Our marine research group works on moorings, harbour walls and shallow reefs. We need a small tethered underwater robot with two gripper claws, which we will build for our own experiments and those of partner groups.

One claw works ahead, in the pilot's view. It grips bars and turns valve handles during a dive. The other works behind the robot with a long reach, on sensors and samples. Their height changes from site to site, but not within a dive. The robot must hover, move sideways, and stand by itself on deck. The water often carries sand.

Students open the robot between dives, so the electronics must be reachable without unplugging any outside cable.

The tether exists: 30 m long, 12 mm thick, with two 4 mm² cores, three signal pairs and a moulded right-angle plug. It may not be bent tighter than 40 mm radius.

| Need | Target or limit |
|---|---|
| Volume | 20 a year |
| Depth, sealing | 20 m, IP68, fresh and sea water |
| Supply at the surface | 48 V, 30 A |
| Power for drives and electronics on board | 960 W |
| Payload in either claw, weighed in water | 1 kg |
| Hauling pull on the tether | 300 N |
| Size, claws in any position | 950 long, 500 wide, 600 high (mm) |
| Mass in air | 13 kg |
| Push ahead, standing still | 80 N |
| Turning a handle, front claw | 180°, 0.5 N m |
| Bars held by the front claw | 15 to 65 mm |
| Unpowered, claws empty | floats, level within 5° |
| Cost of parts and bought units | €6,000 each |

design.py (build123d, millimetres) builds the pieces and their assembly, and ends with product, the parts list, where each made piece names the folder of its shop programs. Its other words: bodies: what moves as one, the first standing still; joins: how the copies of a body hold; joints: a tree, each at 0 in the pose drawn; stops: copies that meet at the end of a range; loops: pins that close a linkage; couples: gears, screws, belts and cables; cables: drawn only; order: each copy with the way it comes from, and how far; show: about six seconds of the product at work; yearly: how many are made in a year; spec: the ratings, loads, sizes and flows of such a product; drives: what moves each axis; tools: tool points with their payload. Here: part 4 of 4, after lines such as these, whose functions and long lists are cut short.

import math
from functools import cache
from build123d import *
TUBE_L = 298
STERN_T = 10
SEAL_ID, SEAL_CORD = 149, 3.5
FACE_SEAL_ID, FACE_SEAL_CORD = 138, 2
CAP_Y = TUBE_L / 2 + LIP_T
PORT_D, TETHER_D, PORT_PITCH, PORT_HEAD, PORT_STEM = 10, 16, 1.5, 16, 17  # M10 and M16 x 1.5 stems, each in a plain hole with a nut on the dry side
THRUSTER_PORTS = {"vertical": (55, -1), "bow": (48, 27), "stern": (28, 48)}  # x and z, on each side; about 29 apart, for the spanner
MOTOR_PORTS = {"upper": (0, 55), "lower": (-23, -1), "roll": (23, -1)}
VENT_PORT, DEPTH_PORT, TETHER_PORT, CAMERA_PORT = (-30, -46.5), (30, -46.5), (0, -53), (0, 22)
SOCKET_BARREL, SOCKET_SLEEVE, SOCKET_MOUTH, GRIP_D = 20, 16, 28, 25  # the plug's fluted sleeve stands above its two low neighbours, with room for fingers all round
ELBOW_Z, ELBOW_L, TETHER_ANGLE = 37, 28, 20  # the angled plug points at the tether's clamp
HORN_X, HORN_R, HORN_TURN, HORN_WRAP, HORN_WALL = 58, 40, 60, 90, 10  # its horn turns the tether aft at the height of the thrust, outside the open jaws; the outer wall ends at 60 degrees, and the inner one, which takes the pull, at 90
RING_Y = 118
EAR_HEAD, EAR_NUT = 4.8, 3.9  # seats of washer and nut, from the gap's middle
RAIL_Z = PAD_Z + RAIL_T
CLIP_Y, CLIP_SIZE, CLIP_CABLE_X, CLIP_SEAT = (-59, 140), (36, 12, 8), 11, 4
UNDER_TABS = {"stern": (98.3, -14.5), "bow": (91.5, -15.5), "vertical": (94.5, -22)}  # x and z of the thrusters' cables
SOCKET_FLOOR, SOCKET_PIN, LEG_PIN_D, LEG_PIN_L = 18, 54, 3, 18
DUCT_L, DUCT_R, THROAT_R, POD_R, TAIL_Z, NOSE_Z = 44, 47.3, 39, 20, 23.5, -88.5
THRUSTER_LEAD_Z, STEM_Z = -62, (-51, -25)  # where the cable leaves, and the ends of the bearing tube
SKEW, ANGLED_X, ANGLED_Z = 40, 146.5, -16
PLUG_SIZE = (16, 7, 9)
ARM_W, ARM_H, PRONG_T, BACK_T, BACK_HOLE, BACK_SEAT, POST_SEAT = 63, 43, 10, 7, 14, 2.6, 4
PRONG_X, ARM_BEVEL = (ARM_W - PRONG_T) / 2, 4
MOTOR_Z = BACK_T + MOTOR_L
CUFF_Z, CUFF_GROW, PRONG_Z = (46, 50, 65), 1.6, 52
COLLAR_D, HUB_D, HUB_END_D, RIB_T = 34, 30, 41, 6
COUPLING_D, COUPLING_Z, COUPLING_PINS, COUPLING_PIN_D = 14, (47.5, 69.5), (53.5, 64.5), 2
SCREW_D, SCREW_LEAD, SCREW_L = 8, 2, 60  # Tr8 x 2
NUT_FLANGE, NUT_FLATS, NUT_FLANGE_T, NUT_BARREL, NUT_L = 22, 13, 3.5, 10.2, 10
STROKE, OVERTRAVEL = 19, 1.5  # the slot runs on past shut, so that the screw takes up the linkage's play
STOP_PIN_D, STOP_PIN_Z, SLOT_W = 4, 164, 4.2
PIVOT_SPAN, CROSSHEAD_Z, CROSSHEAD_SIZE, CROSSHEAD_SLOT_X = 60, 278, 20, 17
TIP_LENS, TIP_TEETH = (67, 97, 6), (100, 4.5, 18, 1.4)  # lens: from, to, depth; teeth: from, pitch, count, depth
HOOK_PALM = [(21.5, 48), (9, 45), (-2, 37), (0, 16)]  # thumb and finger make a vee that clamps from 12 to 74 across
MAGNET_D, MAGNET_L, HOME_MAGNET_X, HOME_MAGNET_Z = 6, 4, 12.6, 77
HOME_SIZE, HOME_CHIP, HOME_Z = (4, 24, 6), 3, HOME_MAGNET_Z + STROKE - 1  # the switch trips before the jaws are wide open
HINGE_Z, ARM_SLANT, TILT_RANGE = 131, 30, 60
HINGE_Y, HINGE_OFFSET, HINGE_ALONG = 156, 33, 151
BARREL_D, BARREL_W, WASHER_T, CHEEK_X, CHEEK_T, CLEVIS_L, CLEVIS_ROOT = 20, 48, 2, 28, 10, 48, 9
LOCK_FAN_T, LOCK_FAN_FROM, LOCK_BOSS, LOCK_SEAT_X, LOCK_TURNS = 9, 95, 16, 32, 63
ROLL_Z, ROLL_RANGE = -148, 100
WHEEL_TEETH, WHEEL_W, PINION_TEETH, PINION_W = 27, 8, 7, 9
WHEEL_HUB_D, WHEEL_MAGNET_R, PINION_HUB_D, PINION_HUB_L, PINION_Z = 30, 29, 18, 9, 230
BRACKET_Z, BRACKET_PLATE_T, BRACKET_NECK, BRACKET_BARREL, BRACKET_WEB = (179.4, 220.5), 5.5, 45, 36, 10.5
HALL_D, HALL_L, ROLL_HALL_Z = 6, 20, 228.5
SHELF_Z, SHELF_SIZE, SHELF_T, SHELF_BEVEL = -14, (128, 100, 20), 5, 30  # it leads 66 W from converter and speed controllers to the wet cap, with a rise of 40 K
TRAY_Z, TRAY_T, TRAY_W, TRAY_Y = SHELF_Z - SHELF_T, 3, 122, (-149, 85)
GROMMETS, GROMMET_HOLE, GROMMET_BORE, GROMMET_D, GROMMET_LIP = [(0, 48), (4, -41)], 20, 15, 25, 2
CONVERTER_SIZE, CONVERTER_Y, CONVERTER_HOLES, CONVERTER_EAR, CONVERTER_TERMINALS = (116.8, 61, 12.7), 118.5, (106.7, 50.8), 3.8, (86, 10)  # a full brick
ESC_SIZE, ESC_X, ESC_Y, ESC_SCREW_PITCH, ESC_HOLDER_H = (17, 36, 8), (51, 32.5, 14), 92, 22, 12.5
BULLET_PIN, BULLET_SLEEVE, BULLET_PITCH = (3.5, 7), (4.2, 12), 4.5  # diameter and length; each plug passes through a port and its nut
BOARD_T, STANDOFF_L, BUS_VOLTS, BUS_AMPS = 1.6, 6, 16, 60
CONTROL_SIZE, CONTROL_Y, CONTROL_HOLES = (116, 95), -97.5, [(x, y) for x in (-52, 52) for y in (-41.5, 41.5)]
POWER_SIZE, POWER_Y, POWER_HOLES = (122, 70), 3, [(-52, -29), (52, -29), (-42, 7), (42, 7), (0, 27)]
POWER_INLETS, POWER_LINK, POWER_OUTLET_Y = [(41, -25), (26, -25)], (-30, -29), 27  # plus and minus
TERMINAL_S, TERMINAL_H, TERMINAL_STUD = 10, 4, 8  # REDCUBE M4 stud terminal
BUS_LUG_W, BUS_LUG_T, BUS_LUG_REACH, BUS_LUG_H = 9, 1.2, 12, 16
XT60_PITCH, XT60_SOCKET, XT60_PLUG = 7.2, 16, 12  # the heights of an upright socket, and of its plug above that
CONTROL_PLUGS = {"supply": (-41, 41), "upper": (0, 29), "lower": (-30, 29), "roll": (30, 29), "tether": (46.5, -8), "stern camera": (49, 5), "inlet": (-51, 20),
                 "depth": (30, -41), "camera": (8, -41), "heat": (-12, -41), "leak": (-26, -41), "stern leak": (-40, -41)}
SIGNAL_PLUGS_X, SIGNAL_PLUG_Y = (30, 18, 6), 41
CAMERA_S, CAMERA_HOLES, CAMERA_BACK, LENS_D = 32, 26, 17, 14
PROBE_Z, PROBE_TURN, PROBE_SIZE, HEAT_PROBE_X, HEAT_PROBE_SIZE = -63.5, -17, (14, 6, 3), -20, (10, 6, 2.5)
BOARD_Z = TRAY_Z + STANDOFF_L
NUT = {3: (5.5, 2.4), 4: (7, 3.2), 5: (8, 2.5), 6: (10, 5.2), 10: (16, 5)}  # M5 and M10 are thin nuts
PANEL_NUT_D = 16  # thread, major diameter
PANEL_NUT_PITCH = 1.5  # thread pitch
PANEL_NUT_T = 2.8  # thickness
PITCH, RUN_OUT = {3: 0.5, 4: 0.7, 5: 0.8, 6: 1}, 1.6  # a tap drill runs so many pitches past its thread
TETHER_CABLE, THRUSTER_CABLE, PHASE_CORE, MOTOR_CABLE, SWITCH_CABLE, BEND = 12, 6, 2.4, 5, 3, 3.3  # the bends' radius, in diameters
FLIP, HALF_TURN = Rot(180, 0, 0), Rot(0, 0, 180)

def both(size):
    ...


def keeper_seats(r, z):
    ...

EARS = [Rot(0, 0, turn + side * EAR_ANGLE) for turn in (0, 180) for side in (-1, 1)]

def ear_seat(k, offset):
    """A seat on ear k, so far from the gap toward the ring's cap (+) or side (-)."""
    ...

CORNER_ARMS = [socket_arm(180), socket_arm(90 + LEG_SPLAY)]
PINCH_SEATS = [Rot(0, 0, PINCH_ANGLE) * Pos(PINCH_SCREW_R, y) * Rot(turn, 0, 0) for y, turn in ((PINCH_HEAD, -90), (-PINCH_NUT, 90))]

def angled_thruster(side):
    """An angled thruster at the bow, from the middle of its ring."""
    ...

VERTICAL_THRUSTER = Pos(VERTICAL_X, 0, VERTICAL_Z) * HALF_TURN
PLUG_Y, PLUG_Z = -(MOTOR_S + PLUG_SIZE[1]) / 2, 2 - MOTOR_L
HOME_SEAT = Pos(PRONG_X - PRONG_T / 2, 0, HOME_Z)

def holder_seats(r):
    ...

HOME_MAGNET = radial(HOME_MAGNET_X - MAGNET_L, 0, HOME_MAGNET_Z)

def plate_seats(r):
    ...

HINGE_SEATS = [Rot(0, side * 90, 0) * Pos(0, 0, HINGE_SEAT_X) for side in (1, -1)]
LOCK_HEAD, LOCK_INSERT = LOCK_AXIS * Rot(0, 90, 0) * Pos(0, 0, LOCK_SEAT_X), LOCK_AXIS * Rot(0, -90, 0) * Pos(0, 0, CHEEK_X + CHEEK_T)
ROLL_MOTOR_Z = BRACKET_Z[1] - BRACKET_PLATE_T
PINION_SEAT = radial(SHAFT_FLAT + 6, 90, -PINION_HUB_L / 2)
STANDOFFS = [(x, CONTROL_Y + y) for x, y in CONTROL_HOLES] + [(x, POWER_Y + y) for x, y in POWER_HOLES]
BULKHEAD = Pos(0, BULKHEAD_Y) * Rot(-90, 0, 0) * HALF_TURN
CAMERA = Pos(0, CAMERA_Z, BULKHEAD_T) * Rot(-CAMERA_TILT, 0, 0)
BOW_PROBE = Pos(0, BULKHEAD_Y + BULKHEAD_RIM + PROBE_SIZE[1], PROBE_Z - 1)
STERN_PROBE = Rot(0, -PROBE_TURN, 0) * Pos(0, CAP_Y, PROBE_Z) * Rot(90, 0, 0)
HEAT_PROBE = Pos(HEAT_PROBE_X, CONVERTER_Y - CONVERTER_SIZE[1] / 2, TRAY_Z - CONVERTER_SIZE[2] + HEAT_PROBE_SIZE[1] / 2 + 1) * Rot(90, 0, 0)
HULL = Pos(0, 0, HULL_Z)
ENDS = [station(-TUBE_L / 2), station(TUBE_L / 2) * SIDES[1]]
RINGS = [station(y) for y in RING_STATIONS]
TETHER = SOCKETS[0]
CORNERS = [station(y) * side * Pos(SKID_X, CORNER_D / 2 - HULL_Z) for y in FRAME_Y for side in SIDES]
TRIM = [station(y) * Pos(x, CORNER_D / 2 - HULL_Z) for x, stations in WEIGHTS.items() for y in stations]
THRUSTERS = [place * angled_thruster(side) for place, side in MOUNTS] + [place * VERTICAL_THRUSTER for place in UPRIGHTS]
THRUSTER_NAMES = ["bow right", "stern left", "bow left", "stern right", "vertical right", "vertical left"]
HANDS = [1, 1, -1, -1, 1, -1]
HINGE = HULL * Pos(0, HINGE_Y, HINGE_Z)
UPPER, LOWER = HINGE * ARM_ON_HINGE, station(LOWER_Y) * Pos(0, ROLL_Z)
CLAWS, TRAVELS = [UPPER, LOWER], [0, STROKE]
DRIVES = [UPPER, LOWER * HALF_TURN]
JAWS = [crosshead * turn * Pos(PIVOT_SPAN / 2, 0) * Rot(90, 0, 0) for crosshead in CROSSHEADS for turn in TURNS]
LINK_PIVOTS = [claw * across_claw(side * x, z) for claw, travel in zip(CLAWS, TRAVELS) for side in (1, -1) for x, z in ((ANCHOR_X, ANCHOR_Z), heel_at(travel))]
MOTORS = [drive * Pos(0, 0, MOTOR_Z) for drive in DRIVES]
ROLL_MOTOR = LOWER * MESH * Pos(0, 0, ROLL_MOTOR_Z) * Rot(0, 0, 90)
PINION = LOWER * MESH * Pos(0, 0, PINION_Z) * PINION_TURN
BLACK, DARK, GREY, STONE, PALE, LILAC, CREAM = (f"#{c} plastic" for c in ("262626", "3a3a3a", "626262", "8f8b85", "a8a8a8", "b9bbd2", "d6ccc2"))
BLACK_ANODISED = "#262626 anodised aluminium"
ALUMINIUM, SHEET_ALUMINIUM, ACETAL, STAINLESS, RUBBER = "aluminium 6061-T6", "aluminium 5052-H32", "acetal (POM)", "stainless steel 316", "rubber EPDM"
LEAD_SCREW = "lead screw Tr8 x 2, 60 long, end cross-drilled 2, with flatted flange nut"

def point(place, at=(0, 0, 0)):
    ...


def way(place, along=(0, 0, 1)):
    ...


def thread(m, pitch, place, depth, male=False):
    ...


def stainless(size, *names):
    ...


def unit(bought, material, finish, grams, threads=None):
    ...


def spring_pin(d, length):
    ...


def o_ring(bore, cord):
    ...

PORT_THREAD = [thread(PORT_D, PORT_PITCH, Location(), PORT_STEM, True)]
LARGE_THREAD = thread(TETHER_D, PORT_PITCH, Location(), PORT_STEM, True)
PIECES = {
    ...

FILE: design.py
    "Lead nut": unit(LEAD_SCREW, "phosphor bronze", "brass", 9, [thread(SCREW_D, SCREW_LEAD, Location(), NUT_L)]),
    "Home switch": unit("Hall home switch, flat, potted, 4 x 6 x 24, 5 mT, 3 to 24 V, open drain, IP68", "PBT-GF30", BLACK, 1.2),
    "Roll home switch": unit("Hall home switch, round, potted, 6 x 20, 5 mT, 3 to 24 V, open drain, IP68", "PBT-GF30", BLACK, 1.5),
    **{name: {"bought": f"MAGNET {MAGNET_D}x{MAGNET_L}", "finish": "black paint"} for name in ("Home magnet", "Wheel magnet")},  # 13 mT at the claws' switches, 25 at the roll's; the black coat is epoxy
    "Grommet": {**unit("rubber grommet for a 20 mm hole, 20 x 15, 3 mm panel", "rubber", "black rubber", 2.17), "flexible": True},
    **{name: {**unit("nylon cable tie 2.5 wide, UV-stabilised, 80 N", "pa66", BLACK, 0.2), "flexible": True} for name in ("Stern cable tie", "Middle cable tie")},
    "Hinge washer": unit("washer NF E 25-514 M6, 6.4 x 14 x 1.2", STAINLESS, "stainless steel", 1.2),
    "Ear shim": unit("shim washer DIN 988, 4 x 8 x 1", STAINLESS, "stainless steel", 0.3),
    "Penetrator": unit("potted cable penetrator M10 x 1.5, IP68", ALUMINIUM, BLACK_ANODISED, 11, PORT_THREAD),
    "Port nut": unit("bulkhead nut M10 x 1.5, hexagon 16, 5 thick, aluminium", ALUMINIUM, BLACK_ANODISED, 1.9, [thread(PORT_D, PORT_PITCH, FLIP, NUT[PORT_D][1])]),
    "Vent plug": unit("enclosure vent and plug M10 x 1.5", ALUMINIUM, BLACK_ANODISED, 10, PORT_THREAD),
    "Depth sensor": unit("depth sensor 30 bar, I2C, 3.3 V, M10 x 1.5", ALUMINIUM, BLACK_ANODISED, 8, PORT_THREAD),
    "Tether socket": unit("underwater bulkhead connector, 2 poles 48 V 40 A and 6 signal poles, M16 x 1.5 with flat", ALUMINIUM, BLACK_ANODISED, 36, [LARGE_THREAD, thread(SOCKET_BARREL, PORT_PITCH, Pos(0, 0, SOCKET_MOUTH), SOCKET_MOUTH - SOCKET_SLEEVE, True)]),
    "Tether plug": unit("underwater angled plug with locking sleeve, moulded on the tether, 2 poles 48 V 40 A and 6 signal poles", ACETAL, BLACK, 28, [thread(SOCKET_BARREL, PORT_PITCH, Pos(0, 0, SOCKET_MOUTH), SOCKET_MOUTH - SOCKET_SLEEVE)]),
    "Stern camera": unit("underwater bulkhead camera M16 x 1.5 with flat, dome port, 100 degree field, 5 V 1 W, IP68", ALUMINIUM, BLACK_ANODISED, 30, [LARGE_THREAD]),
    "Socket nut": unit("thin panel nut M16x1.5, hexagon 19, 2.8 thick, brass", "brass", "nickel", 3.09, [thread(PANEL_NUT_D, PANEL_NUT_PITCH, FLIP, PANEL_NUT_T)]),
    "Phase plug": unit("gold-plated bullet plug 3.5 mm, sleeved, 40 A", "brass", BLACK, 1),
    "Bus terminal": unit("solder-in stud terminal REDCUBE 74651194, M4, 85 A", "brass", "tin", 4, [thread(4, PITCH[4], Pos(0, 0, TERMINAL_H) * FLIP, TERMINAL_STUD, True)]),
    "Bus lug": unit("angled crimp cable lug M4, 10 mm2, sleeved, 90 A", "copper", "tin", 4),
    "Converter": unit("DC-DC converter 48 V to 16 V, 60 A, full brick, common minus, baseplate-cooled, with terminals and input fuse", "FR4 and ferrite, potted on an aluminium baseplate", "aluminium", 280),
    "Heat probe": unit("NTC thermistor probe 10k, self-adhesive, 3.3 V", "FR4", BLACK, 0.5),
    "Speed controller": unit("reversible brushless speed controller (ESC) 7 to 26 V, 30 A, with bullet sockets", "FR4 on an aluminium heat spreader", "#1d4f9c plastic", 16),
    "Camera": unit("board camera 32 x 32, M12 lens 2.1 mm, field 120 x 90 degrees, 5 V 1 W", "FR4", BLACK, 14),
    "Leak probe": unit("leak probe, self-adhesive, 3.3 V", "FR4", "#c0281e plastic", 1),
    "Standoff": unit("male-female hexagon standoff M3 x 6 + 6, 5.5 across flats, brass", "brass", "brass", 1.4, [thread(3, PITCH[3], Location(), STANDOFF_L, True), thread(3, PITCH[3], Pos(0, 0, STANDOFF_L), 4.5)]),
    "Radial O-ring": o_ring(SEAL_ID, SEAL_CORD),
    "Face O-ring": o_ring(FACE_SEAL_ID, FACE_SEAL_CORD),
    "Port O-ring": o_ring(PORT_D + 1.5, 1.5),
    "Socket O-ring": o_ring(TETHER_D + 1.5, 1.5),
    "Leg pin": spring_pin(LEG_PIN_D, LEG_PIN_L),
    "Cross tube pin": spring_pin(LEG_PIN_D, LEG_PIN_L),
    "Mount pin": spring_pin(LEG_PIN_D, LEG_PIN_L),
    "Coupling pin": spring_pin(COUPLING_PIN_D, COUPLING_D),
    "Stop block pin": spring_pin(LEG_PIN_D, 28),
    "Guide pin": spring_pin(STOP_PIN_D, HUB_D),
    **{name: {"bought": f"INSERT {size}", "finish": "brass"} for name, size in (("Pad insert", "M4x6"), ("Bracket insert", "M4x6"), ("Peg insert", "M4x6"), ("Prong insert", "M4x8"), ("Holder insert", "M4x4"), ("Wheel insert", "M3x4"), ("Side plate insert", "M3x4"), ("Lock insert", "M6x8"))},
    # Machine screws and set screws outside the hull are ordered with a nylon locking patch (DIN 267-28), unless they have a locking nut or wave washer, and the thrust nuts are set with thread locker; the stock names leave it out
    **stainless("ISO7045 M3x5", "Board screw"),
    **stainless("ISO7045 M3x8", "Converter screw", "Bulkhead screw", "Side plate screw", "Roll motor screw"),
    **stainless("ISO7045 M3x10", "Claw motor screw", "Wheel screw"),
    **stainless("ISO7045 M3x16", "Holder screw"),
    **stainless("ISO7045 M4x6", "Push tube screw"),
    **stainless("ISO7045 M4x10", "Clevis screw"),
    **stainless("ISO7045 M4x12", "Top rail screw"),
    **stainless("ISO7045 M4x14", "Link screw"),
    **stainless("ISO7045 M4x16", "Stern cap screw"),
    **stainless("ISO7045 M4x20", "Cap screw", "Crosshead screw", "Tip screw"),
    **stainless("ISO4762 M4x55", "Post screw"),
    **stainless("ISO4762 M3x8", "Pinch screw"),
    **stainless("ISO4762 M3x10", "Thruster screw"),
    **stainless("ISO4762 M3x14", "Ear screw"),
    **stainless("ISO4762 M4x6", "Wheel peg"),
    **stainless("ISO4762 M4x8", "Tray screw"),
    **stainless("ISO4762 M4x10", "Clip screw", "Shelf screw"),
    **stainless("ISO4762 M4x16", "Mount screw", "Vertical mount screw", "Saddle screw"),
    **stainless("ISO4762 M4x25", "Tether clamp screw"),
    **stainless("ISO4762 M4x30", "Leg bolt"),
    **stainless("ISO4762 M6x70", "Hinge bolt", "Lock screw"),
    **stainless("ISO10642 M3x6", "Claw plate screw"),
    **stainless("ISO10642 M4x12", "Bottom rail screw", "Bracket screw"),
    **stainless("ISO10642 M4x14", "Stop screw"),
    **stainless("ISO10642 M4x20", "Foot screw"),
    **stainless("ISO4026 M3x6", "Pinion screw"),
    **stainless("ISO4026 M3x8", "Flange screw"),
    **stainless("ISO4026 M4x4", "Weight screw"),
    **stainless("TAPPING 2.2x6.5", "Camera screw", "Lug screw"),
    **stainless("DIN137 M3", "Ear washer"),
    **stainless("DIN137 M4", "Window washer"),
    **stainless("ISO7089 M4", "Mount washer", "Tether washer"),
    **stainless("ISO4035 M5", "Thrust nut"),
    **stainless("ISO4032 M3", "Ear nut", "Pinch nut"),
    **stainless("ISO4032 M4", "Mount nut", "Crosshead nut", "Tether clamp nut"),
    **stainless("ISO10511 M4", "Leg nut", "Tip nut", "Bus nut"),
    **stainless("ISO7040 M6", "Hinge nut"),
}


# ================================================================ Bodies, joints and drives
def nth(name, k, each=1):
    """The copies of a piece in the k-th of several like groups, counted from 0."""
    return [f"{name}-{k * each + n + 1}" for n in range(each)]


def one(name, k=0):
    return nth(name, k)[0]


def several(k, **counts):
    return [copy for name, each in counts.items() for copy in nth(name.replace("_", " "), k, each)]


def propeller(k):
    return one("Right propeller" if HANDS[k] > 0 else "Left propeller", HANDS[:k].count(HANDS[k]))


CLAW_NAMES, CARRIERS, FORKS, HANDED = ["upper", "lower"], ["arm", "wrist"], ["Upper fork-1", "Lower fork-1"], ["right", "left"]
CLAW_PLATES = ["Ribbed claw plate-1", "Claw plate-1"]
JAW_COPIES = [*nth("Jaw", 0, 2), *nth("Hook jaw", 0, 2)]
BODIES, JOINTS, LOOPS, COUPLES, STOPS, MOTOR_DRIVES = {"frame": ["Hull tube-1"]}, [], [], [], [], []


def hinge(name, on, moves, place, along=(0, 0, 1), **more):
    JOINTS.append({"name": name, "type": "hinge", "on": on, "moves": moves, "at": point(place), "axis": way(place, along), **more})


LOCK_OUT = 360 * LOCK_TURNS
BODIES["lock screw"] = ["Lock screw-1"]
JOINTS.append({"name": "tilt lock", "type": "screw", "on": "frame", "moves": "lock screw", "at": point(HINGE * LOCK_HEAD), "axis": way(HINGE * LOCK_HEAD), "pitch": PITCH[6], "range": [0, LOCK_OUT], "comes_out": True})
hinge("tilt", "frame", "arm", HINGE, (1, 0, 0), range=[0, TILT_RANGE], after={"tilt lock": LOCK_OUT}, holds_by=["Friction washer-1", FORKS[0]])  # set by hand and locked before a dive
STOPS += [{"joint": "tilt", "at": end, "between": [FORKS[0], "Stop block-1"]} for end in (0, TILT_RANGE)]
hinge("roll", "frame", "wrist", LOWER * Pos(0, 0, sum(BRACKET_Z) / 2), range=[-ROLL_RANGE, ROLL_RANGE])
STOPS += [{"joint": "roll", "at": end, "between": ["Wheel peg-1", "Side plate-1"]} for end in (-ROLL_RANGE, ROLL_RANGE)]
hinge("pinion", "frame", "pinion", PINION)
BODIES["pinion"] = ["Pinion-1", "Pinion screw-1", "Roll motor rotor-1"]
COUPLES.append({"follows": "pinion", "drive": "roll", "ratio": -WHEEL_TEETH / PINION_TEETH, "between": ["Pinion-1", "Wheel-1"]})
MOTOR_DRIVES.append({"joint": "roll", "by": ["Roll motor-1", "Roll motor rotor-1"], "rated": 0.7, "peak": 1.3, "speed": 90})

for k, (claw, carrier) in enumerate(zip(CLAW_NAMES, CARRIERS)):
    slide, slider, spindle = f"{claw} claw", f"{claw} slider", f"{claw} screw"
    BODIES[carrier] = [FORKS[k], *several(k, Prong_insert=2, Motor_post=1, Mirrored_post=1, Motor_plate=1, Post_screw=2, Claw_motor_screw=4, Claw_motor=1, Claw_motor_plug=1, Thrust_race=2,
                                          Home_switch=1, Guide_tube=1, Slide_bush=2, Guide_pin=1, Claw_plate_screw=2), CLAW_PLATES[k]]
    BODIES[spindle] = several(k, Claw_motor_rotor=1, Thrust_washer=2, Thrust_nut=1, Coupling=1, Coupling_pin=2, Lead_screw=1)
    BODIES[slider] = several(k, Push_tube=1, Lead_nut=1, Nut_holder=1, Nut_plate=1, Holder_insert=2, Push_tube_screw=2, Home_magnet=1, Crosshead=1, Crosshead_screw=3, Crosshead_nut=3, Jaw_sleeve=2)
    ends = [(0, -OVERTRAVEL)[k] - TRAVELS[k], STROKE - TRAVELS[k]]  # the upper tips meet; the lower hooks pass each other until the slot ends
    JOINTS.append({"name": slide, "type": "slide", "on": carrier, "moves": slider, "at": point(CLAWS[k], (0, 0, STOP_PIN_Z)), "axis": way(CLAWS[k]), "range": ends})
    slot_end = [one("Push tube", k), one("Guide pin", k)]
    STOPS += [{"joint": slide, "at": end, "between": pair} for end, pair in zip(ends, ((nth("Jaw tip", 0, 2), slot_end)[k], slot_end))]
    hinge(spindle, carrier, spindle, MOTORS[k])
    COUPLES.append({"follows": spindle, "drive": slide, "ratio": -360 / SCREW_LEAD, "between": [one("Lead screw", k), one("Lead nut", k)], "unit": True})
    MOTOR_DRIVES.append({"joint": slide, "by": [one("Claw motor", k), one("Claw motor rotor", k)], "rated": 200, "peak": 340, "speed": 8})
    for n, hand in enumerate(HANDED, 2 * k):
        jaw, link = f"{claw} {hand} jaw", f"{claw} {hand} link"
        BODIES[jaw] = [JAW_COPIES[n], *(several(n, Jaw_tip=1, Grip_strip=1, Tip_screw=2, Tip_nut=2) if k == 0 else [])]
        BODIES[link] = several(n, Link=1, Tapped_link=1, Link_sleeve=2, Link_screw=2)
        hinge(jaw, slider, jaw, JAWS[n])
        hinge(link, carrier, link, LINK_PIVOTS[2 * n])
        LOOPS.append({"between": [link, jaw], "at": point(LINK_PIVOTS[2 * n + 1]), "axis": way(LINK_PIVOTS[2 * n + 1])})
BODIES["arm"].append("Lug screw-1")
BODIES["wrist"] += ["Wheel-1", "Wheel magnet-1", "Peg insert-1", "Wheel peg-1", *several(0, Wheel_insert=4, Wheel_screw=4)]

for k, name in enumerate(THRUSTER_NAMES):
    BODIES[f"{name} propeller"] = [propeller(k), *several(k, Thruster_rotor=1, Thruster_collar=1)]
    hinge(f"{name} thruster", "frame", f"{name} propeller", THRUSTERS[k] * Pos(0, 0, sum(STEM_Z) / 2))
    MOTOR_DRIVES.append({"joint": f"{name} thruster", "by": [one("Thruster stator", k), one("Thruster rotor", k)], "rated": 0.3, "peak": 0.5, "speed": 21000})

RING_CAPS, RING_SIDES = several(0, Ring_cap=4, Middle_cap=2), several(0, Ring_side=4, Middle_side=2)
STRIP_RINGS = (0, 2, 2, 1)  # the ring that each row of liners lies in
LINERS = {segment: [one(name, 2 * row + n % 2) for row, ring in enumerate(rings) if ring == n // 2]
          for name, segments, rings in (("Cap liner", RING_CAPS, STRIP_RINGS[:-1]), ("Side liner", RING_SIDES, STRIP_RINGS)) for n, segment in enumerate(segments)}
CABLE_TIES = several(0, Stern_cable_tie=2, Middle_cable_tie=2)
JOINS = [  # the knurled brass inserts are melted in with a hot iron
    *[[insert, cap, "press"] for k, cap in enumerate(RING_CAPS) for insert in nth("Pad insert", k, 2)],
    *[[one("Corner fitting", k), one("Skid", k % 2), "clamp"] for k in range(4)],
    *[[one("Cross tube pin", k), one("Cross tube", k // 2), "press"] for k in range(4)],
    *[[pin, one("Leg", k), "press"] for k in range(4) for pin in nth("Leg pin", k, 2)],
    *[[insert, FORKS[k], "press"] for k in range(2) for insert in nth("Prong insert", k, 2)],
    *[[bush, seat_in, "press"] for k in range(2) for bush, seat_in in zip(nth("Slide bush", k, 2), (FORKS[k], one("Guide tube", k)))],  # and held by its barb
    *[[one("Guide pin", k), one("Guide tube", k), "press"] for k in range(2)],
    *[[insert, one("Nut holder", k), "press"] for k in range(2) for insert in nth("Holder insert", k, 2)],
    *[[switch, holder, "glue"] for switch, holder in zip(several(0, Home_switch=2, Roll_home_switch=1), (*FORKS, "Side plate-1"))],
    *[[controller, "Heat shelf-1", "glue"] for controller in nth("Speed controller", 0, 6)],  # by heat-conducting tape
    *[[grommet, "Tray-1", "snap"] for grommet in nth("Grommet", 0, 2)],
    *[[plug, one("Speed controller", k), "press"] for k in range(6) for plug in nth("Phase plug", k, 3)],
    *[[terminal, "Power board-1", "solder"] for terminal in nth("Bus terminal", 0, 2)],
    *[[liner, segment, "glue"] for segment, liners in LINERS.items() for liner in liners],
    *[[race, one("Claw motor", k), "glue"] for k in range(2) for race in nth("Thrust race", k, 2)],
    *[[tie, side, "tie"] for tie, side in zip(CABLE_TIES, RING_SIDES[2:])],
    *[[one("Home magnet", k), one("Nut holder", k), "glue"] for k in range(2)],
    *[[copy, "Roll bracket-1", "press"] for copy in several(0, Bracket_insert=4, Roll_bush=2, Side_plate_insert=1)],
    *[[insert, "Claw plate-1", "press"] for insert in nth("Wheel insert", 0, 4)],
    *[[pin, one("Ring side", side), "press"] for k, side in enumerate((0, 3, 1, 2)) for pin in nth("Mount pin", k, 2)],
    *[[pin, one("Coupling", k), "press"] for k in range(2) for pin in nth("Coupling pin", k, 2)],
    *[[one(part, k), one(holder, k), "glue"] for part, holder in (("Nut plate", "Nut holder"), ("Grip strip", "Jaw tip"), ("Thrust nut", "Claw motor rotor")) for k in range(2)],
    ["Stop block pin-1", "Stop bracket-1", "press"], ["Lock insert-1", "Clevis-1", "press"], ["Peg insert-1", "Wheel-1", "press"],
    ["Leak probe-1", "Bulkhead-1", "glue"], ["Leak probe-2", "Stern cap-1", "glue"], ["Heat probe-1", "Converter-1", "glue"],
]


# ================================================================ Order of assembly
RIGHT, LEFT, AFT, AHEAD, ABOVE, BELOW = [1, 0, 0], [-1, 0, 0], [0, 1, 0], [0, -1, 0], [0, 0, 1], [0, 0, -1]


def put(copies, comes_from=None, travel=30):
    copies = [copies] if isinstance(copies, str) else copies
    return {"put": copies, "from": comes_from, "travel": travel} if comes_from else {"put": copies}


def each(copies, places, travel=20):
    """One step a copy, each along its own z."""
    return [put(copy, way(place), travel) for copy, place in zip(copies, places)]


def group(name, steps, comes_from, travel):
    return [{"group": name, "steps": steps}, put(f"@{name}", comes_from, travel)]


def flange_steps(k, comes_from, travel):
    """The radial O-rings are endless, and stretched over the spigot"""
    rings = [{"put": nth("Radial O-ring", k, 2), "in_place": "opened"}, put(one("Face O-ring", k), way(ENDS[k]), 10)]
    return group(f"flange {k + 1}", [put(one("Flange", k)), *rings], comes_from, travel)


def keeper_steps(k):
    return each(nth("Flange screw", k, 4), [ENDS[k] * s for s in keeper_seats(0, 0)])


def stern_steps():
    lens = way(BULKHEAD * CAMERA)
    return [
        put("Stern cap-1"), put(several(0, **{"Port O-ring": 11, "Socket O-ring": 2}), AFT, 10), put(["Tether socket-1", "Stern camera-1"], AFT), put(several(0, Penetrator=9, Vent_plug=1, Depth_sensor=1), AFT),
        put(several(0, Port_nut=11, Socket_nut=2), AHEAD, 15),
        put(["Heat shelf-1", "Leak probe-2"], AHEAD), put(nth("Shelf screw", 0, 3), AHEAD, 15), put("Converter-1", BELOW), put(nth("Converter screw", 0, 4), BELOW, 25), put("Heat probe-1", AHEAD, 10),
        put("Tray-1", AHEAD), put(nth("Tray screw", 0, 3), BELOW, 15),
        put(nth("Grommet", 0, 2), ABOVE, 15),  # folded, pushed through and let spring open
        put(nth("Speed controller", 0, 6), ABOVE, 15), put("Controller holder-1", ABOVE), put(nth("Holder screw", 0, 2), ABOVE), put(nth("Standoff", 0, len(STANDOFFS)), ABOVE, 15),
        put("Control board-1", ABOVE), *group("power board", [put("Power board-1"), put(nth("Bus terminal", 0, 2), ABOVE, 10)], ABOVE, 30), put(nth("Board screw", 0, len(STANDOFFS)), ABOVE, 15),
        put(nth("Bus lug", 0, 2), ABOVE, 15), put(nth("Bus nut", 0, 2), ABOVE, 15), put(nth("Phase plug", 0, 18), AFT, 10),
        *group("bulkhead", [put("Bulkhead-1"), put("Camera-1", lens), put(nth("Camera screw", 0, 4), lens, 15), put("Leak probe-1", AFT, 15)], AHEAD, 40),
        put(nth("Bulkhead screw", 0, 2), BELOW, 15), *flange_steps(1, AHEAD, 340), put(nth("Stern cap screw", 0, 10), AFT)]


def tube_steps():
    return [*group("tube", [put("Hull tube-1"), *flange_steps(0, AHEAD, 40), *keeper_steps(0), put("Window-1", AHEAD), put(nth("Window washer", 0, 10), AHEAD, 10), put(nth("Cap screw", 0, 10), AHEAD)], AHEAD, 340),
            *keeper_steps(1)]


def tether_steps():
    washers = nth("Tether washer", 0, 6)
    return [*group("tether saddle", [put("Tether saddle-1"), put(nth("Tether clamp nut", 0, 2), AHEAD, 15)], AFT, 20), put(washers[:4], AFT, 10), put(nth("Saddle screw", 0, 4), AFT, 20),
            put("Tether plug-1", AFT, 15), put("Tether clamp-1", AFT, 15), put(washers[4:], AFT, 10), put(nth("Tether clamp screw", 0, 2), AFT)]


def ring_steps():
    bracket = [put("Roll bracket-1"), put(nth("Bracket insert", 0, 4), ABOVE, 20), put("Roll bush-1", AFT), put(["Roll bush-2", "Side plate insert-1"], AHEAD),
               put("Side plate-1", AHEAD), put(["Side plate screw-1", "Roll home switch-1"], AHEAD), put("Bottom rail-1", ABOVE), put(nth("Bracket screw", 0, 4), ABOVE)]
    steps = []
    for k, (name, rail, out, inward) in enumerate((("Top rail", [put("Top rail-1")], ABOVE, BELOW), ("Bottom rail", bracket, BELOW, ABOVE))):
        for n in range(k, len(RING_CAPS), 2):
            lined = [put(liner, inward, 20) for liner in LINERS[RING_CAPS[n]]]
            rail += group(f"ring cap {n + 1}", [put(RING_CAPS[n]), put(nth("Pad insert", n, 2), out, 10), *lined], inward, 30)
        steps += [put(one("Flange foot", k), out), *group(name.lower(), [*rail, put(nth(f"{name} screw", 0, 6), out)], out, 30), put(nth("Foot screw", k, 2), out)]
    for n, side in enumerate(RING_SIDES):
        out, inward = (LEFT, RIGHT) if n % 2 else (RIGHT, LEFT)
        steps += group(f"ring side {n + 1}", [put(side), put(LINERS[side], inward, 40)], out, 60)
    for k in range(4):
        steps.append(put(nth("Ear shim", 0, 12)[k::4], way(RINGS[0] * EARS[k], (0, 1, 0)), 16))
        steps += [put(nth(name, 0, 12)[k::4], way(RINGS[0] * ear_seat(k, offset)), 16) for name, offset in (("Ear nut", -EAR_NUT), ("Ear washer", EAR_HEAD), ("Ear screw", EAR_HEAD))]
    return steps + [put(nth("Cable clip", 0, 2), BELOW), put(nth("Clip screw", 0, 2), BELOW)]


def frame_steps():
    steps = []
    for end in range(2):
        build = [put(one("Cross tube", end))]
        for k in (2 * end, 2 * end + 1):
            across, leg = (CORNERS[k] * arm for arm in CORNER_ARMS)
            build += [put(one("Corner fitting", k), way(across, (0, 0, -1)), 60), put(one("Cross tube pin", k), BELOW), put(one("Leg", k), way(leg), 60), put(one("Leg socket", k), way(leg), 60),
                      put(nth("Leg pin", k, 2), way(leg, (-1, 0, 0)))]
        steps += group(f"leg frame {end + 1}", build, BELOW, 80)
    return steps + [put(nth("Leg bolt", 0, 4), AHEAD, 50), put(nth("Leg nut", 0, 4), AFT, 15), put(nth("Skid", 0, 2), AHEAD, 320),
                    *[put(weight, AHEAD, 160) for weight in nth("Trim weight", 0, len(TRIM))[::-1]], put(nth("Weight screw", 0, len(TRIM)), ABOVE, 10),
                    *each(nth("Pinch nut", 0, 4), [c * PINCH_SEATS[1] for c in CORNERS], 10), *each(nth("Pinch screw", 0, 4), [c * PINCH_SEATS[0] for c in CORNERS], 15)]


def thruster_steps():
    steps = [put(nth("Mount nut", 0, 8), BELOW, 10)]
    for k, mount in enumerate(several(0, Angled_mount=2, Mirrored_mount=2, Vertical_mount=2)):
        whole = [propeller(k), *several(k, Thruster_duct=1, Thruster_base=1, Thruster_nose_cone=1, Thruster_stator=1, Thruster_bush=2, Thruster_rotor=1, Thruster_collar=1)]
        inboard = way(THRUSTERS[k], (1, 0, 0))
        steps += group(f"thruster {k + 1}", [put(whole), put(mount, inboard), put(nth("Thruster screw", k, 4), inboard, 15)], RIGHT if point(THRUSTERS[k])[0] > 0 else LEFT, 40)
    return steps + [put(nth("Mount pin", 0, 8), ABOVE, 25), put(nth("Mount nut", 1, 8), BELOW, 10), put(nth("Mount washer", 0, 8), ABOVE, 10),
                    put(several(0, Mount_screw=8, Vertical_mount_screw=8), ABOVE, 25), {"put": CABLE_TIES, "in_place": "threaded"}]


def drive_steps(k):
    drive, back, front = DRIVES[k], way(DRIVES[k], (0, 0, -1)), way(DRIVES[k])
    rear_bush, front_bush = nth("Slide bush", k, 2)
    dogs = [drive * s for s in holder_seats(0)]
    (shaft_pin, screw_pin), across = nth("Coupling pin", k, 2), way(drive, (0, 1, 0))
    slider = [put(one("Nut holder", k)), *each(nth("Holder insert", k, 2), dogs, 10), put(one("Home magnet", k), way(drive * HOME_MAGNET), 10), put(several(k, Lead_screw=1, Lead_nut=1), front, 70),
              put(one("Nut plate", k), front, 50), put(one("Push tube", k), front, 50), *each(nth("Push tube screw", k, 2), dogs, 10)]
    rear_bearing, front_bearing = (several(n, Thrust_race=1, Thrust_washer=1) for n in (2 * k, 2 * k + 1))
    motor = [put(several(k, Claw_motor=1, Claw_motor_rotor=1, Claw_motor_plug=1)), put(front_bearing, front, 20), put(one("Coupling", k), front, 20), put(shaft_pin, across, 20),
             put(rear_bearing, back, 15), put(one("Thrust nut", k), back, 15), put(one("Motor plate", k), back, 15), put(nth("Claw motor screw", k, 4), back, 15)]
    return [put(FORKS[k]), put([*nth("Prong insert", k, 2), rear_bush], back, 15), put(one("Home switch", k), way(drive, (0, -1, 0))), put(one("Guide tube", k), front), put(front_bush, front, 15),
            *group(f"slider {k + 1}", slider, back, 260), put(one("Guide pin", k), way(drive, (1, 0, 0)), 35), put(several(k, Motor_post=1, Mirrored_post=1), back),
            *group(f"claw motor {k + 1}", motor, back, 70), put(nth("Post screw", k, 2), back, 65), put(screw_pin, across, 20)]


def head_steps(k):
    front, top, under = way(CLAWS[k]), way(CLAWS[k], (0, 1, 0)), way(CLAWS[k], (0, -1, 0))
    steps = [*each(nth("Claw plate screw", k, 2), [CLAWS[k] * s for s in plate_seats(0)], 10), put(one("Crosshead", k), front)]
    for n in (2 * k, 2 * k + 1):
        jaw = [put(JAW_COPIES[n]), put(one("Jaw sleeve", n), top, 15)]
        if k == 0:
            jaw += [put(one("Jaw tip", n), front, 20), put(one("Grip strip", n), way(JAWS[n], (-1, 0, 0)), 10), put(nth("Tip screw", n, 2), top), put(nth("Tip nut", n, 2), under, 15)]
        steps += group(f"jaw {n + 1}", jaw, way(JAWS[n], (1, 0, 0)), 30)
    return steps + [put(nth("Crosshead nut", k, 3), under, 10), put(nth("Crosshead screw", k, 3), top), put(nth("Link sleeve", k, 4), top, 12),
                    put(nth("Tapped link", k, 2), under, 12), put(nth("Link", k, 2), top, 12), put(nth("Link screw", k, 4), top, 15)]

# Each penetrator is potted onto its cable and tested on the bench. It goes into its hole without turning; the bullet plugs, and the steppers' crimp contacts
# before they are clipped into their housings, pass through hole and nut. Clips and ties are closed over the cables last
# The ears' screws are drawn up once the tube is in. Service: they are slackened, the four stern keepers come out, and the tube is drawn ahead with
# its window; cap, tray and all cables stay on the frame.
ORDER = [
    *stern_steps(), *ring_steps(), *frame_steps(),
    put(several(0, Roll_motor=1, Roll_motor_rotor=1, Roll_motor_plug=1), AFT, 45), put(nth("Roll motor screw", 0, 4), AHEAD, 15), put("Pinion-1", AHEAD), put("Pinion screw-1", way(PINION * PINION_SEAT), 10),
    *group("lower drive", drive_steps(1), AFT, 140),
    *group("wheel", [put("Wheel-1"), put("Wheel magnet-1", AHEAD, 10), put("Peg insert-1", AFT, 10), put("Wheel peg-1", AFT, 15), *group("claw plate", [put("Claw plate-1"), put(nth("Wheel insert", 0, 4), AFT, 10)], AHEAD, 15),
                     put(nth("Wheel screw", 0, 4), AFT, 15)], AHEAD, 95),
    *head_steps(1), *thruster_steps(),
    put("Clevis-1", ABOVE), put("Lock insert-1", LEFT, 15), put(nth("Clevis screw", 0, 4), ABOVE, 15), put("Stop bracket-1", ABOVE), put("Stop screw-1", ABOVE), put("Stop block-1", ABOVE), put("Stop block pin-1", RIGHT, 60),
    *group("upper claw", [*drive_steps(0), put("Lug screw-1", RIGHT, 30), put("Ribbed claw plate-1", way(UPPER), 60), *head_steps(0), *each(nth("Friction washer", 0, 2), HINGE_SEATS[::-1], 10)], way(UPPER, (0, 1, 0)), 40),
    *each(nth("Hinge washer", 0, 2), HINGE_SEATS), put("Hinge bolt-1", RIGHT, 80), put("Hinge nut-1", LEFT, 15), put("Lock screw-1", RIGHT, 80),
    *tube_steps(), *tether_steps(),
]


# ================================================================ Cables
def run(d, corners, body="frame", place=HULL):
    """Points along straight runs between corners, which are rounded to the cable's bending radius."""
    corners, radius = [Vector(c) for c in corners], BEND * d
    ways = [(b - a).normalized() for a, b in zip(corners, corners[1:])]
    spots = [(corners[0], ways[0])]
    for corner, before, after in zip(corners[1:], ways, ways[1:]):
        angle, axis = before.get_angle(after), Axis((0, 0, 0), before.cross(after))
        inward = axis.direction.cross(before) * radius
        centre, steps = corner - before * radius * math.tan(math.radians(angle / 2)) + inward, math.ceil(angle / 46)
        spots += [(centre - inward.rotate(axis, angle * k / steps), before.rotate(axis, angle * k / steps)) for k in range(steps + 1)]
    spots.append((corners[-1], ways[-1]))
    return [[body, point(place, tuple(at)), way(place, tuple(along))] for k, (at, along) in enumerate(spots) if k == 0 or (at - spots[k - 1][0]).length > 0.5]


def cable(d, *runs, finish="black rubber"):
    return {"d": d, "finish": finish, "through": [spot for points in runs for spot in points]}


def lead(d, corners, finish="black rubber", **where):
    return cable(d, run(d, corners, **where), finish=finish)


WET_Y, DRY_Y = CAP_Y + STERN_T + PORT_HEAD, CAP_Y + STERN_T - PORT_STEM
SOCKET_Z, XT60_Z, ESC_Z = BOARD_Z + BOARD_T + 7, BOARD_Z + BOARD_T + XT60_SOCKET, SHELF_Z + ESC_SIZE[2] / 2
ESC_ENDS, CONVERTER_END, CONVERTER_Z = (ESC_Y - ESC_SIZE[1] / 2, ESC_Y + ESC_SIZE[1] / 2), CONVERTER_Y - CONVERTER_SIZE[1] / 2, TRAY_Z - CONVERTER_SIZE[2] - CONVERTER_TERMINALS[1] / 2
CLIP_Z, RISE_Y, NOSE_Y, LANE_Z, PULSE_Z, ROOF_Z = -RAIL_Z - MOTOR_CABLE / 2 - 0.05, 58, TRAY_Y[0] - 3.5, 35, 41, 47
STERN_BENDS = {"vertical": (96, 0.2, -5), "bow": (88, 0.2, 4), "stern": (95, 8, 8)}  # where each thruster's cable turns in toward its port: x, extra y, z
ROUND_THE_PLUG = {"upper": [], "lower": [(-55, -62), (-55, -27)], "roll": [(-47, -59), (-47, -30)]}  # x and z: the cables from below keep clear of the tether's sleeve


def down_to(plug, z, beside=0):
    x, y = CONTROL_PLUGS[plug]
    return [(x + beside, CONTROL_Y + y, z), (x + beside, CONTROL_Y + y, SOCKET_Z)]


def over_xt60(d):
    """The height from which a lead bends down into an upright plug."""
    return XT60_Z + XT60_PLUG + BEND * d


def thruster_cables(side):
    flip = lambda corners: [(side * x, y, z) for x, y, z in corners]
    start = Pos(0, -RING_Y) * angled_thruster(1)
    (x0, y0, z0), slope = point(start, (POD_R, 0, THRUSTER_LEAD_Z)), math.tan(math.radians(SKEW))
    upright, outlet, pulse = point(VERTICAL_THRUSTER, (POD_R, 0, THRUSTER_LEAD_Z)), POWER_Y + POWER_OUTLET_Y, CONTROL_Y + SIGNAL_PLUG_Y
    cables = []
    for k, (name, (port_x, port_z)) in enumerate(THRUSTER_PORTS.items()):
        (x, z), (rise_x, beyond, rise_z), esc = UNDER_TABS[name], STERN_BENDS[name], ESC_X[k]
        turn = WET_Y + BEND * THRUSTER_CABLE + beyond
        first = {"stern": [(x0, -y0, z0), (x, -y0 - (x0 - x) * slope, z)], "bow": [(x0, y0, z0), (x, y0 + (x0 - x) * slope, z)], "vertical": [upright, (112, 0, upright[2]), (x, 50, z)]}[name]
        cables += [lead(THRUSTER_CABLE, flip([*first, (x, TUBE_L / 2, z), (rise_x, turn, rise_z), (port_x, turn, port_z), (port_x, WET_Y, port_z)])),
                   lead(2, flip([(esc, ESC_ENDS[0], ESC_Z), (esc, RISE_Y, ESC_Z), (esc, RISE_Y, PULSE_Z), (SIGNAL_PLUGS_X[k], pulse, PULSE_Z), (SIGNAL_PLUGS_X[k], pulse, SOCKET_Z)]), "white rubber")]
        for n, finish in enumerate(("blue rubber", "green rubber", "white rubber"), -1):
            core, plug, end = port_x + n * (PHASE_CORE + 0.3), esc + n * BULLET_PITCH, ESC_ENDS[1] + BULLET_SLEEVE[1]
            cables.append(lead(PHASE_CORE, flip([(core, DRY_Y, port_z), (core, DRY_Y - 8, port_z), (plug, end + 8, ESC_Z), (plug, end, ESC_Z)]), finish))
        for pole, finish in zip(both(XT60_PITCH), ("black rubber", "red rubber")):
            x, top = side * esc + pole, over_xt60(3.5)
            cables.append(lead(3.5, [(x, ESC_ENDS[0], ESC_Z), (x, RISE_Y, ESC_Z), (x, RISE_Y, top), (x, outlet, top), (x, outlet, XT60_Z)], finish))
    return cables


def into_port(name, x, z):
    port_x, port_z = MOTOR_PORTS[name]
    turn = WET_Y + BEND * MOTOR_CABLE + 0.2
    return [(x, turn, z), *((a, turn, b) for a, b in ROUND_THE_PLUG[name]), (port_x, turn, port_z), (port_x, WET_Y, port_z)]


def motor_cables():
    d, rear, front, half = MOTOR_CABLE, MOTOR_Z + PLUG_Z, MOTOR_Z + PLUG_Z + PLUG_SIZE[2], PLUG_SIZE[0] / 2
    under, roll_plug = -ARM_H / 2 - CUFF_GROW - d / 2 - 0.4, point(HULL.inverse() * ROLL_MOTOR, (0, PLUG_Y, PLUG_Z))
    x, y, _ = point(HOME_SEAT, (HOME_SIZE[0] / 2, HOME_CHIP - HOME_SIZE[1], 0))
    beside = CHEEK_X + CHEEK_T + d
    switch = [(x, y, HOME_Z), (x, y - 11.5, HOME_Z), (PRONG_X, PLUG_Y, rear + 4.5), (half, PLUG_Y, rear + 4.5)]
    cables = [
        cable(d, run(d, [(-half, under, rear + 4.5), (-PRONG_X, under, rear + 4.5), (-PRONG_X, under, 60)], "arm", UPPER), run(d, [(beside, HINGE_Y - 45, 135), (beside, HINGE_Y - 30, 105), *into_port("upper", beside, 105)])),
        cable(d, run(d, [(0, PLUG_Y, rear), (0, PLUG_Y, -6)], "wrist", DRIVES[1]),
              run(d, [(0, CLIP_Y[1] - 48, ROLL_Z), (0, CLIP_Y[1] - 28, ROLL_Z), (-CLIP_CABLE_X, CLIP_Y[1] - 24, CLIP_Z), *into_port("lower", -CLIP_CABLE_X, CLIP_Z)])),
        lead(d, [roll_plug, (roll_plug[0], roll_plug[1] + 18, roll_plug[2]), (CLIP_CABLE_X, roll_plug[1] + 40, CLIP_Z), *into_port("roll", CLIP_CABLE_X, CLIP_Z)]),
        lead(SWITCH_CABLE, [(-WHEEL_MAGNET_R, 0, ROLL_HALL_Z - HALL_L), (-WHEEL_MAGNET_R, 0, 168), (-20, 42, 168), (50, 46, 168), (69, 32, 168), (69, 32, ROLL_MOTOR_Z + PLUG_Z)], place=LOWER),
        lead(d, [(0, DRY_Y, MOTOR_PORTS["upper"][1]), *down_to("upper", MOTOR_PORTS["upper"][1])]),
    ]
    for name in ("lower", "roll"):
        x, z = MOTOR_PORTS[name]
        lane = math.copysign(sum(ESC_X[1:]) / 2, x)
        cables.append(lead(d, [(x, DRY_Y, z), (x, 146, z), (1.6 * x, 105, LANE_Z), (lane, 72, LANE_Z), *down_to(name, LANE_Z, lane - CONTROL_PLUGS[name][0])]))
    return cables + [lead(SWITCH_CABLE, switch, body=body, place=drive) for body, drive in zip(CARRIERS, DRIVES)]


def round_the_nose(corners, plug, z):
    """From under the tray, round its front edge to the control board."""
    x, _, under = corners[-1]
    return [*corners, (x, NOSE_Y, under), (x, NOSE_Y, z), *down_to(plug, z)]


def up_through_tray(corners, beside, plug, z):
    """From under the tray, through the rear grommet and over the boards."""
    x, y = GROMMETS[0][0] + beside, GROMMETS[0][1]
    return [*corners, (x, y, corners[-1][2]), (x, y, z), *down_to(plug, z)]


def hull_cables():
    (x, z), up, link = TETHER_PORT, GROMMETS[1], (POWER_LINK[0], POWER_Y + POWER_LINK[1])
    lug_z, under = BOARD_Z + BOARD_T + TERMINAL_H + BUS_LUG_H, CONVERTER_Z - CONVERTER_TERMINALS[1] / 2
    camera, heat = BULKHEAD * CAMERA * Pos(0, 0, CAMERA_BACK + BOARD_T), point(HEAT_PROBE, (0, 0, HEAT_PROBE_SIZE[2]))
    bow, stern = point(BOW_PROBE, (0, PROBE_SIZE[1] / 2, PROBE_SIZE[2] / 2)), point(STERN_PROBE, (0, 0, PROBE_SIZE[2]))
    cables = [
        lead(TETHER_CABLE, [(ELBOW_L, 0, ELBOW_Z), (HORN_X + HORN_R, 0, ELBOW_Z), (HORN_X + HORN_R, 0, ELBOW_Z + 3 * HORN_R)], place=TETHER),
        *[lead(3.6, [(x + side * 3.7, DRY_Y, z - 1), (x + side * 3.7, DRY_Y - 14, z - 1), (x + side * 3.7, DRY_Y - 14, under)], finish) for side, finish in ((1, "red rubber"), (-1, "black rubber"))],
        lead(3.5, up_through_tray([(x, DRY_Y, z - 3)], 0, "tether", ROOF_Z), "yellow rubber"),
        lead(2, up_through_tray([(-4, CONVERTER_END, CONVERTER_Z)], -4, "inlet", ROOF_Z), "white rubber"),
        lead(3.5, [(*link, SOCKET_Z), (*link, 11), *down_to("supply", 11)], "red rubber"),
        lead(2.5, up_through_tray([(DEPTH_PORT[0], DRY_Y, DEPTH_PORT[1]), (DEPTH_PORT[0], CONVERTER_END, DEPTH_PORT[1])], 4, "depth", ROOF_Z - 3.5), "white rubber"),
        lead(2.5, [(CAMERA_PORT[0], DRY_Y, CAMERA_PORT[1]), (CAMERA_PORT[0], 146, CAMERA_PORT[1]), (7, 116, ROOF_Z + 4), (7, CONTROL_Y + 30, ROOF_Z + 4), *down_to("stern camera", ROOF_Z + 4)], "white rubber"),
        lead(2.5, round_the_nose([point(camera), point(camera, (0, 0, 12)), (25, -126, -33)], "camera", 10), "white rubber"),
        lead(2, round_the_nose([heat], "heat", 6), "white rubber"),
        lead(2, round_the_nose([bow, (bow[0], -130, bow[2]), (-24, -130, -44)], "leak", 10), "white rubber"),
        lead(2, round_the_nose([stern, (stern[0], 140, stern[2]), (-28, 110, -50)], "stern leak", 6), "white rubber"),
    ]
    for side, (stud_x, stud_y), finish in zip((1, -1), POWER_INLETS, ("red rubber", "black rubber")):
        rise, lug, top = (up[0] + side * 2.9, up[1] - side * 2.9), (stud_x, POWER_Y + stud_y + BUS_LUG_REACH), lug_z + BEND * 5.5 + 2
        cables.append(lead(5.5, [(rise[0] + 16, CONVERTER_END, CONVERTER_Z), (rise[0] + 16, 40, CONVERTER_Z), (*rise, CONVERTER_Z), (*rise, top), (*lug, top), (*lug, lug_z)], finish))
    return cables


SPIN = {f"{name} thruster": 720 * hand for name, hand in zip(THRUSTER_NAMES, HANDS)}
product = {
    "name": "Underwater robot (ROV) with two gripper claws",
    "yearly": 20,
    "pieces": PIECES,
    "bodies": BODIES,
    "joins": JOINS,
    "joints": JOINTS,
    "stops": STOPS,
    "loops": LOOPS,
    "couples": COUPLES,
    "drives": MOTOR_DRIVES,
    "tools": [{"on": "Jaw tip-1", "at": point(JAWS[0], (-PIVOT_SPAN / 2, TIP_TEETH[0], 0)), "payload_kg": 1}, {"on": "Hook jaw-1", "at": point(JAWS[2], (*HOOK_PALM[0], 0)), "payload_kg": 1}],
    # 48 V, 30 A: from the surface, where the fuse and the cut-off are, by 30 m of neutral tether (12: two cores of 4 mm2, three pairs and an aramid braid; only its end is drawn),
    #   the 40 A poles of plug and socket, and two leads (red and black, 3.6) to the converter, which works from 36 V. At full load, 1011 W, the tether's 0.26 ohm
    #   leaves 41.6 V at 24.3 A. The controller reads that voltage by a screened lead with a 100 mA fuse at the converter (white, 2), and throttles the thrusters below 40 V.
    # 16 V, 60 A: from the converter by 10 mm2 leads (red and black, 5.5) and bolted lugs to the power board's 85 A studs and its shunt. The controller reads that current and the
    #   converter's heat probe (white, 2), and throttles the thrusters to keep their sum under 55 A and the converter's case under 80 C.
    #   Each thruster, 24 A peak: a 30 A blade fuse, an XT60 (red and black, 3.5), its speed controller, three bullet plugs on the cores (2.4) of its own cable (6), and a penetrator;
    #   pulses come from the control board (white, 2).
    # 16 V, 5 A: fused on the power board, to the control board (red, 3.5); a third core carries the shunt's reading.
    #   Each stepper, 1.5 A a phase (2.1 at the microsteps' crest): a DRV8825 with its heat sink on the control board, and a seven-core cable (5), which also carries
    #   its home switch (three cores, 3). The switch's lead is joined to that cable in a potted splice beside the motor's plug, and is drawn into the plug
    # 5 V, 1 A: the control board's regulator, for the controller and both cameras (white, 2.5). Each home switch has a feed of its own from it, held to 20 mA, and a clamped input.
    # 3.3 V, 0.3 A: the control board's second regulator, for the attitude sensor, RS-485 driver, depth sensor (2.5), heat probe and both leak probes (2).
    #   These sensors alone have JST PH plugs; of the XH plugs the pulses have two ways, the 48 V reading three, the cameras four, the tether six and the steppers seven.
    # Control and both cameras' video have the tether's three pairs (yellow, 3.5); when the pilot's signal ceases, a watchdog disables all drives.
    "cables": [*thruster_cables(1), *thruster_cables(-1), *motor_cables(), *hull_cables()],
    "order": ORDER,
    "show": [
        {"move": {"tilt lock": LOCK_OUT}, "seconds": 0.4},
        {"move": {"upper claw": STROKE, "tilt": TILT_RANGE / 2, "roll": 90, **SPIN}, "seconds": 1.5},
        {"move": {"upper claw": 0, "tilt": TILT_RANGE, "lower claw": -STROKE, **{k: 2 * v for k, v in SPIN.items()}}, "seconds": 1.5},
        {"move": {"upper claw": STROKE, "roll": -90, **{k: 3 * v for k, v in SPIN.items()}}, "seconds": 2},
        {"move": {"upper claw": 0, "tilt": 0, "roll": 0, "lower claw": 0, **{k: 4 * v for k, v in SPIN.items()}}, "seconds": 1.5},
        {"move": {"tilt lock": 0}, "seconds": 0.4},
    ],
    "spec": {
        "size": [437, None, 535], "grams": 10500,
        "volts": 48, "watts": 960, "ip": 68, "depth_m": 20, "use": "wet",
        "loads": [{"on": "Tether clamp-1", "newtons": 300, "way": AFT}],  # the vehicle is hauled in by its tether: three times its weight
    },
}
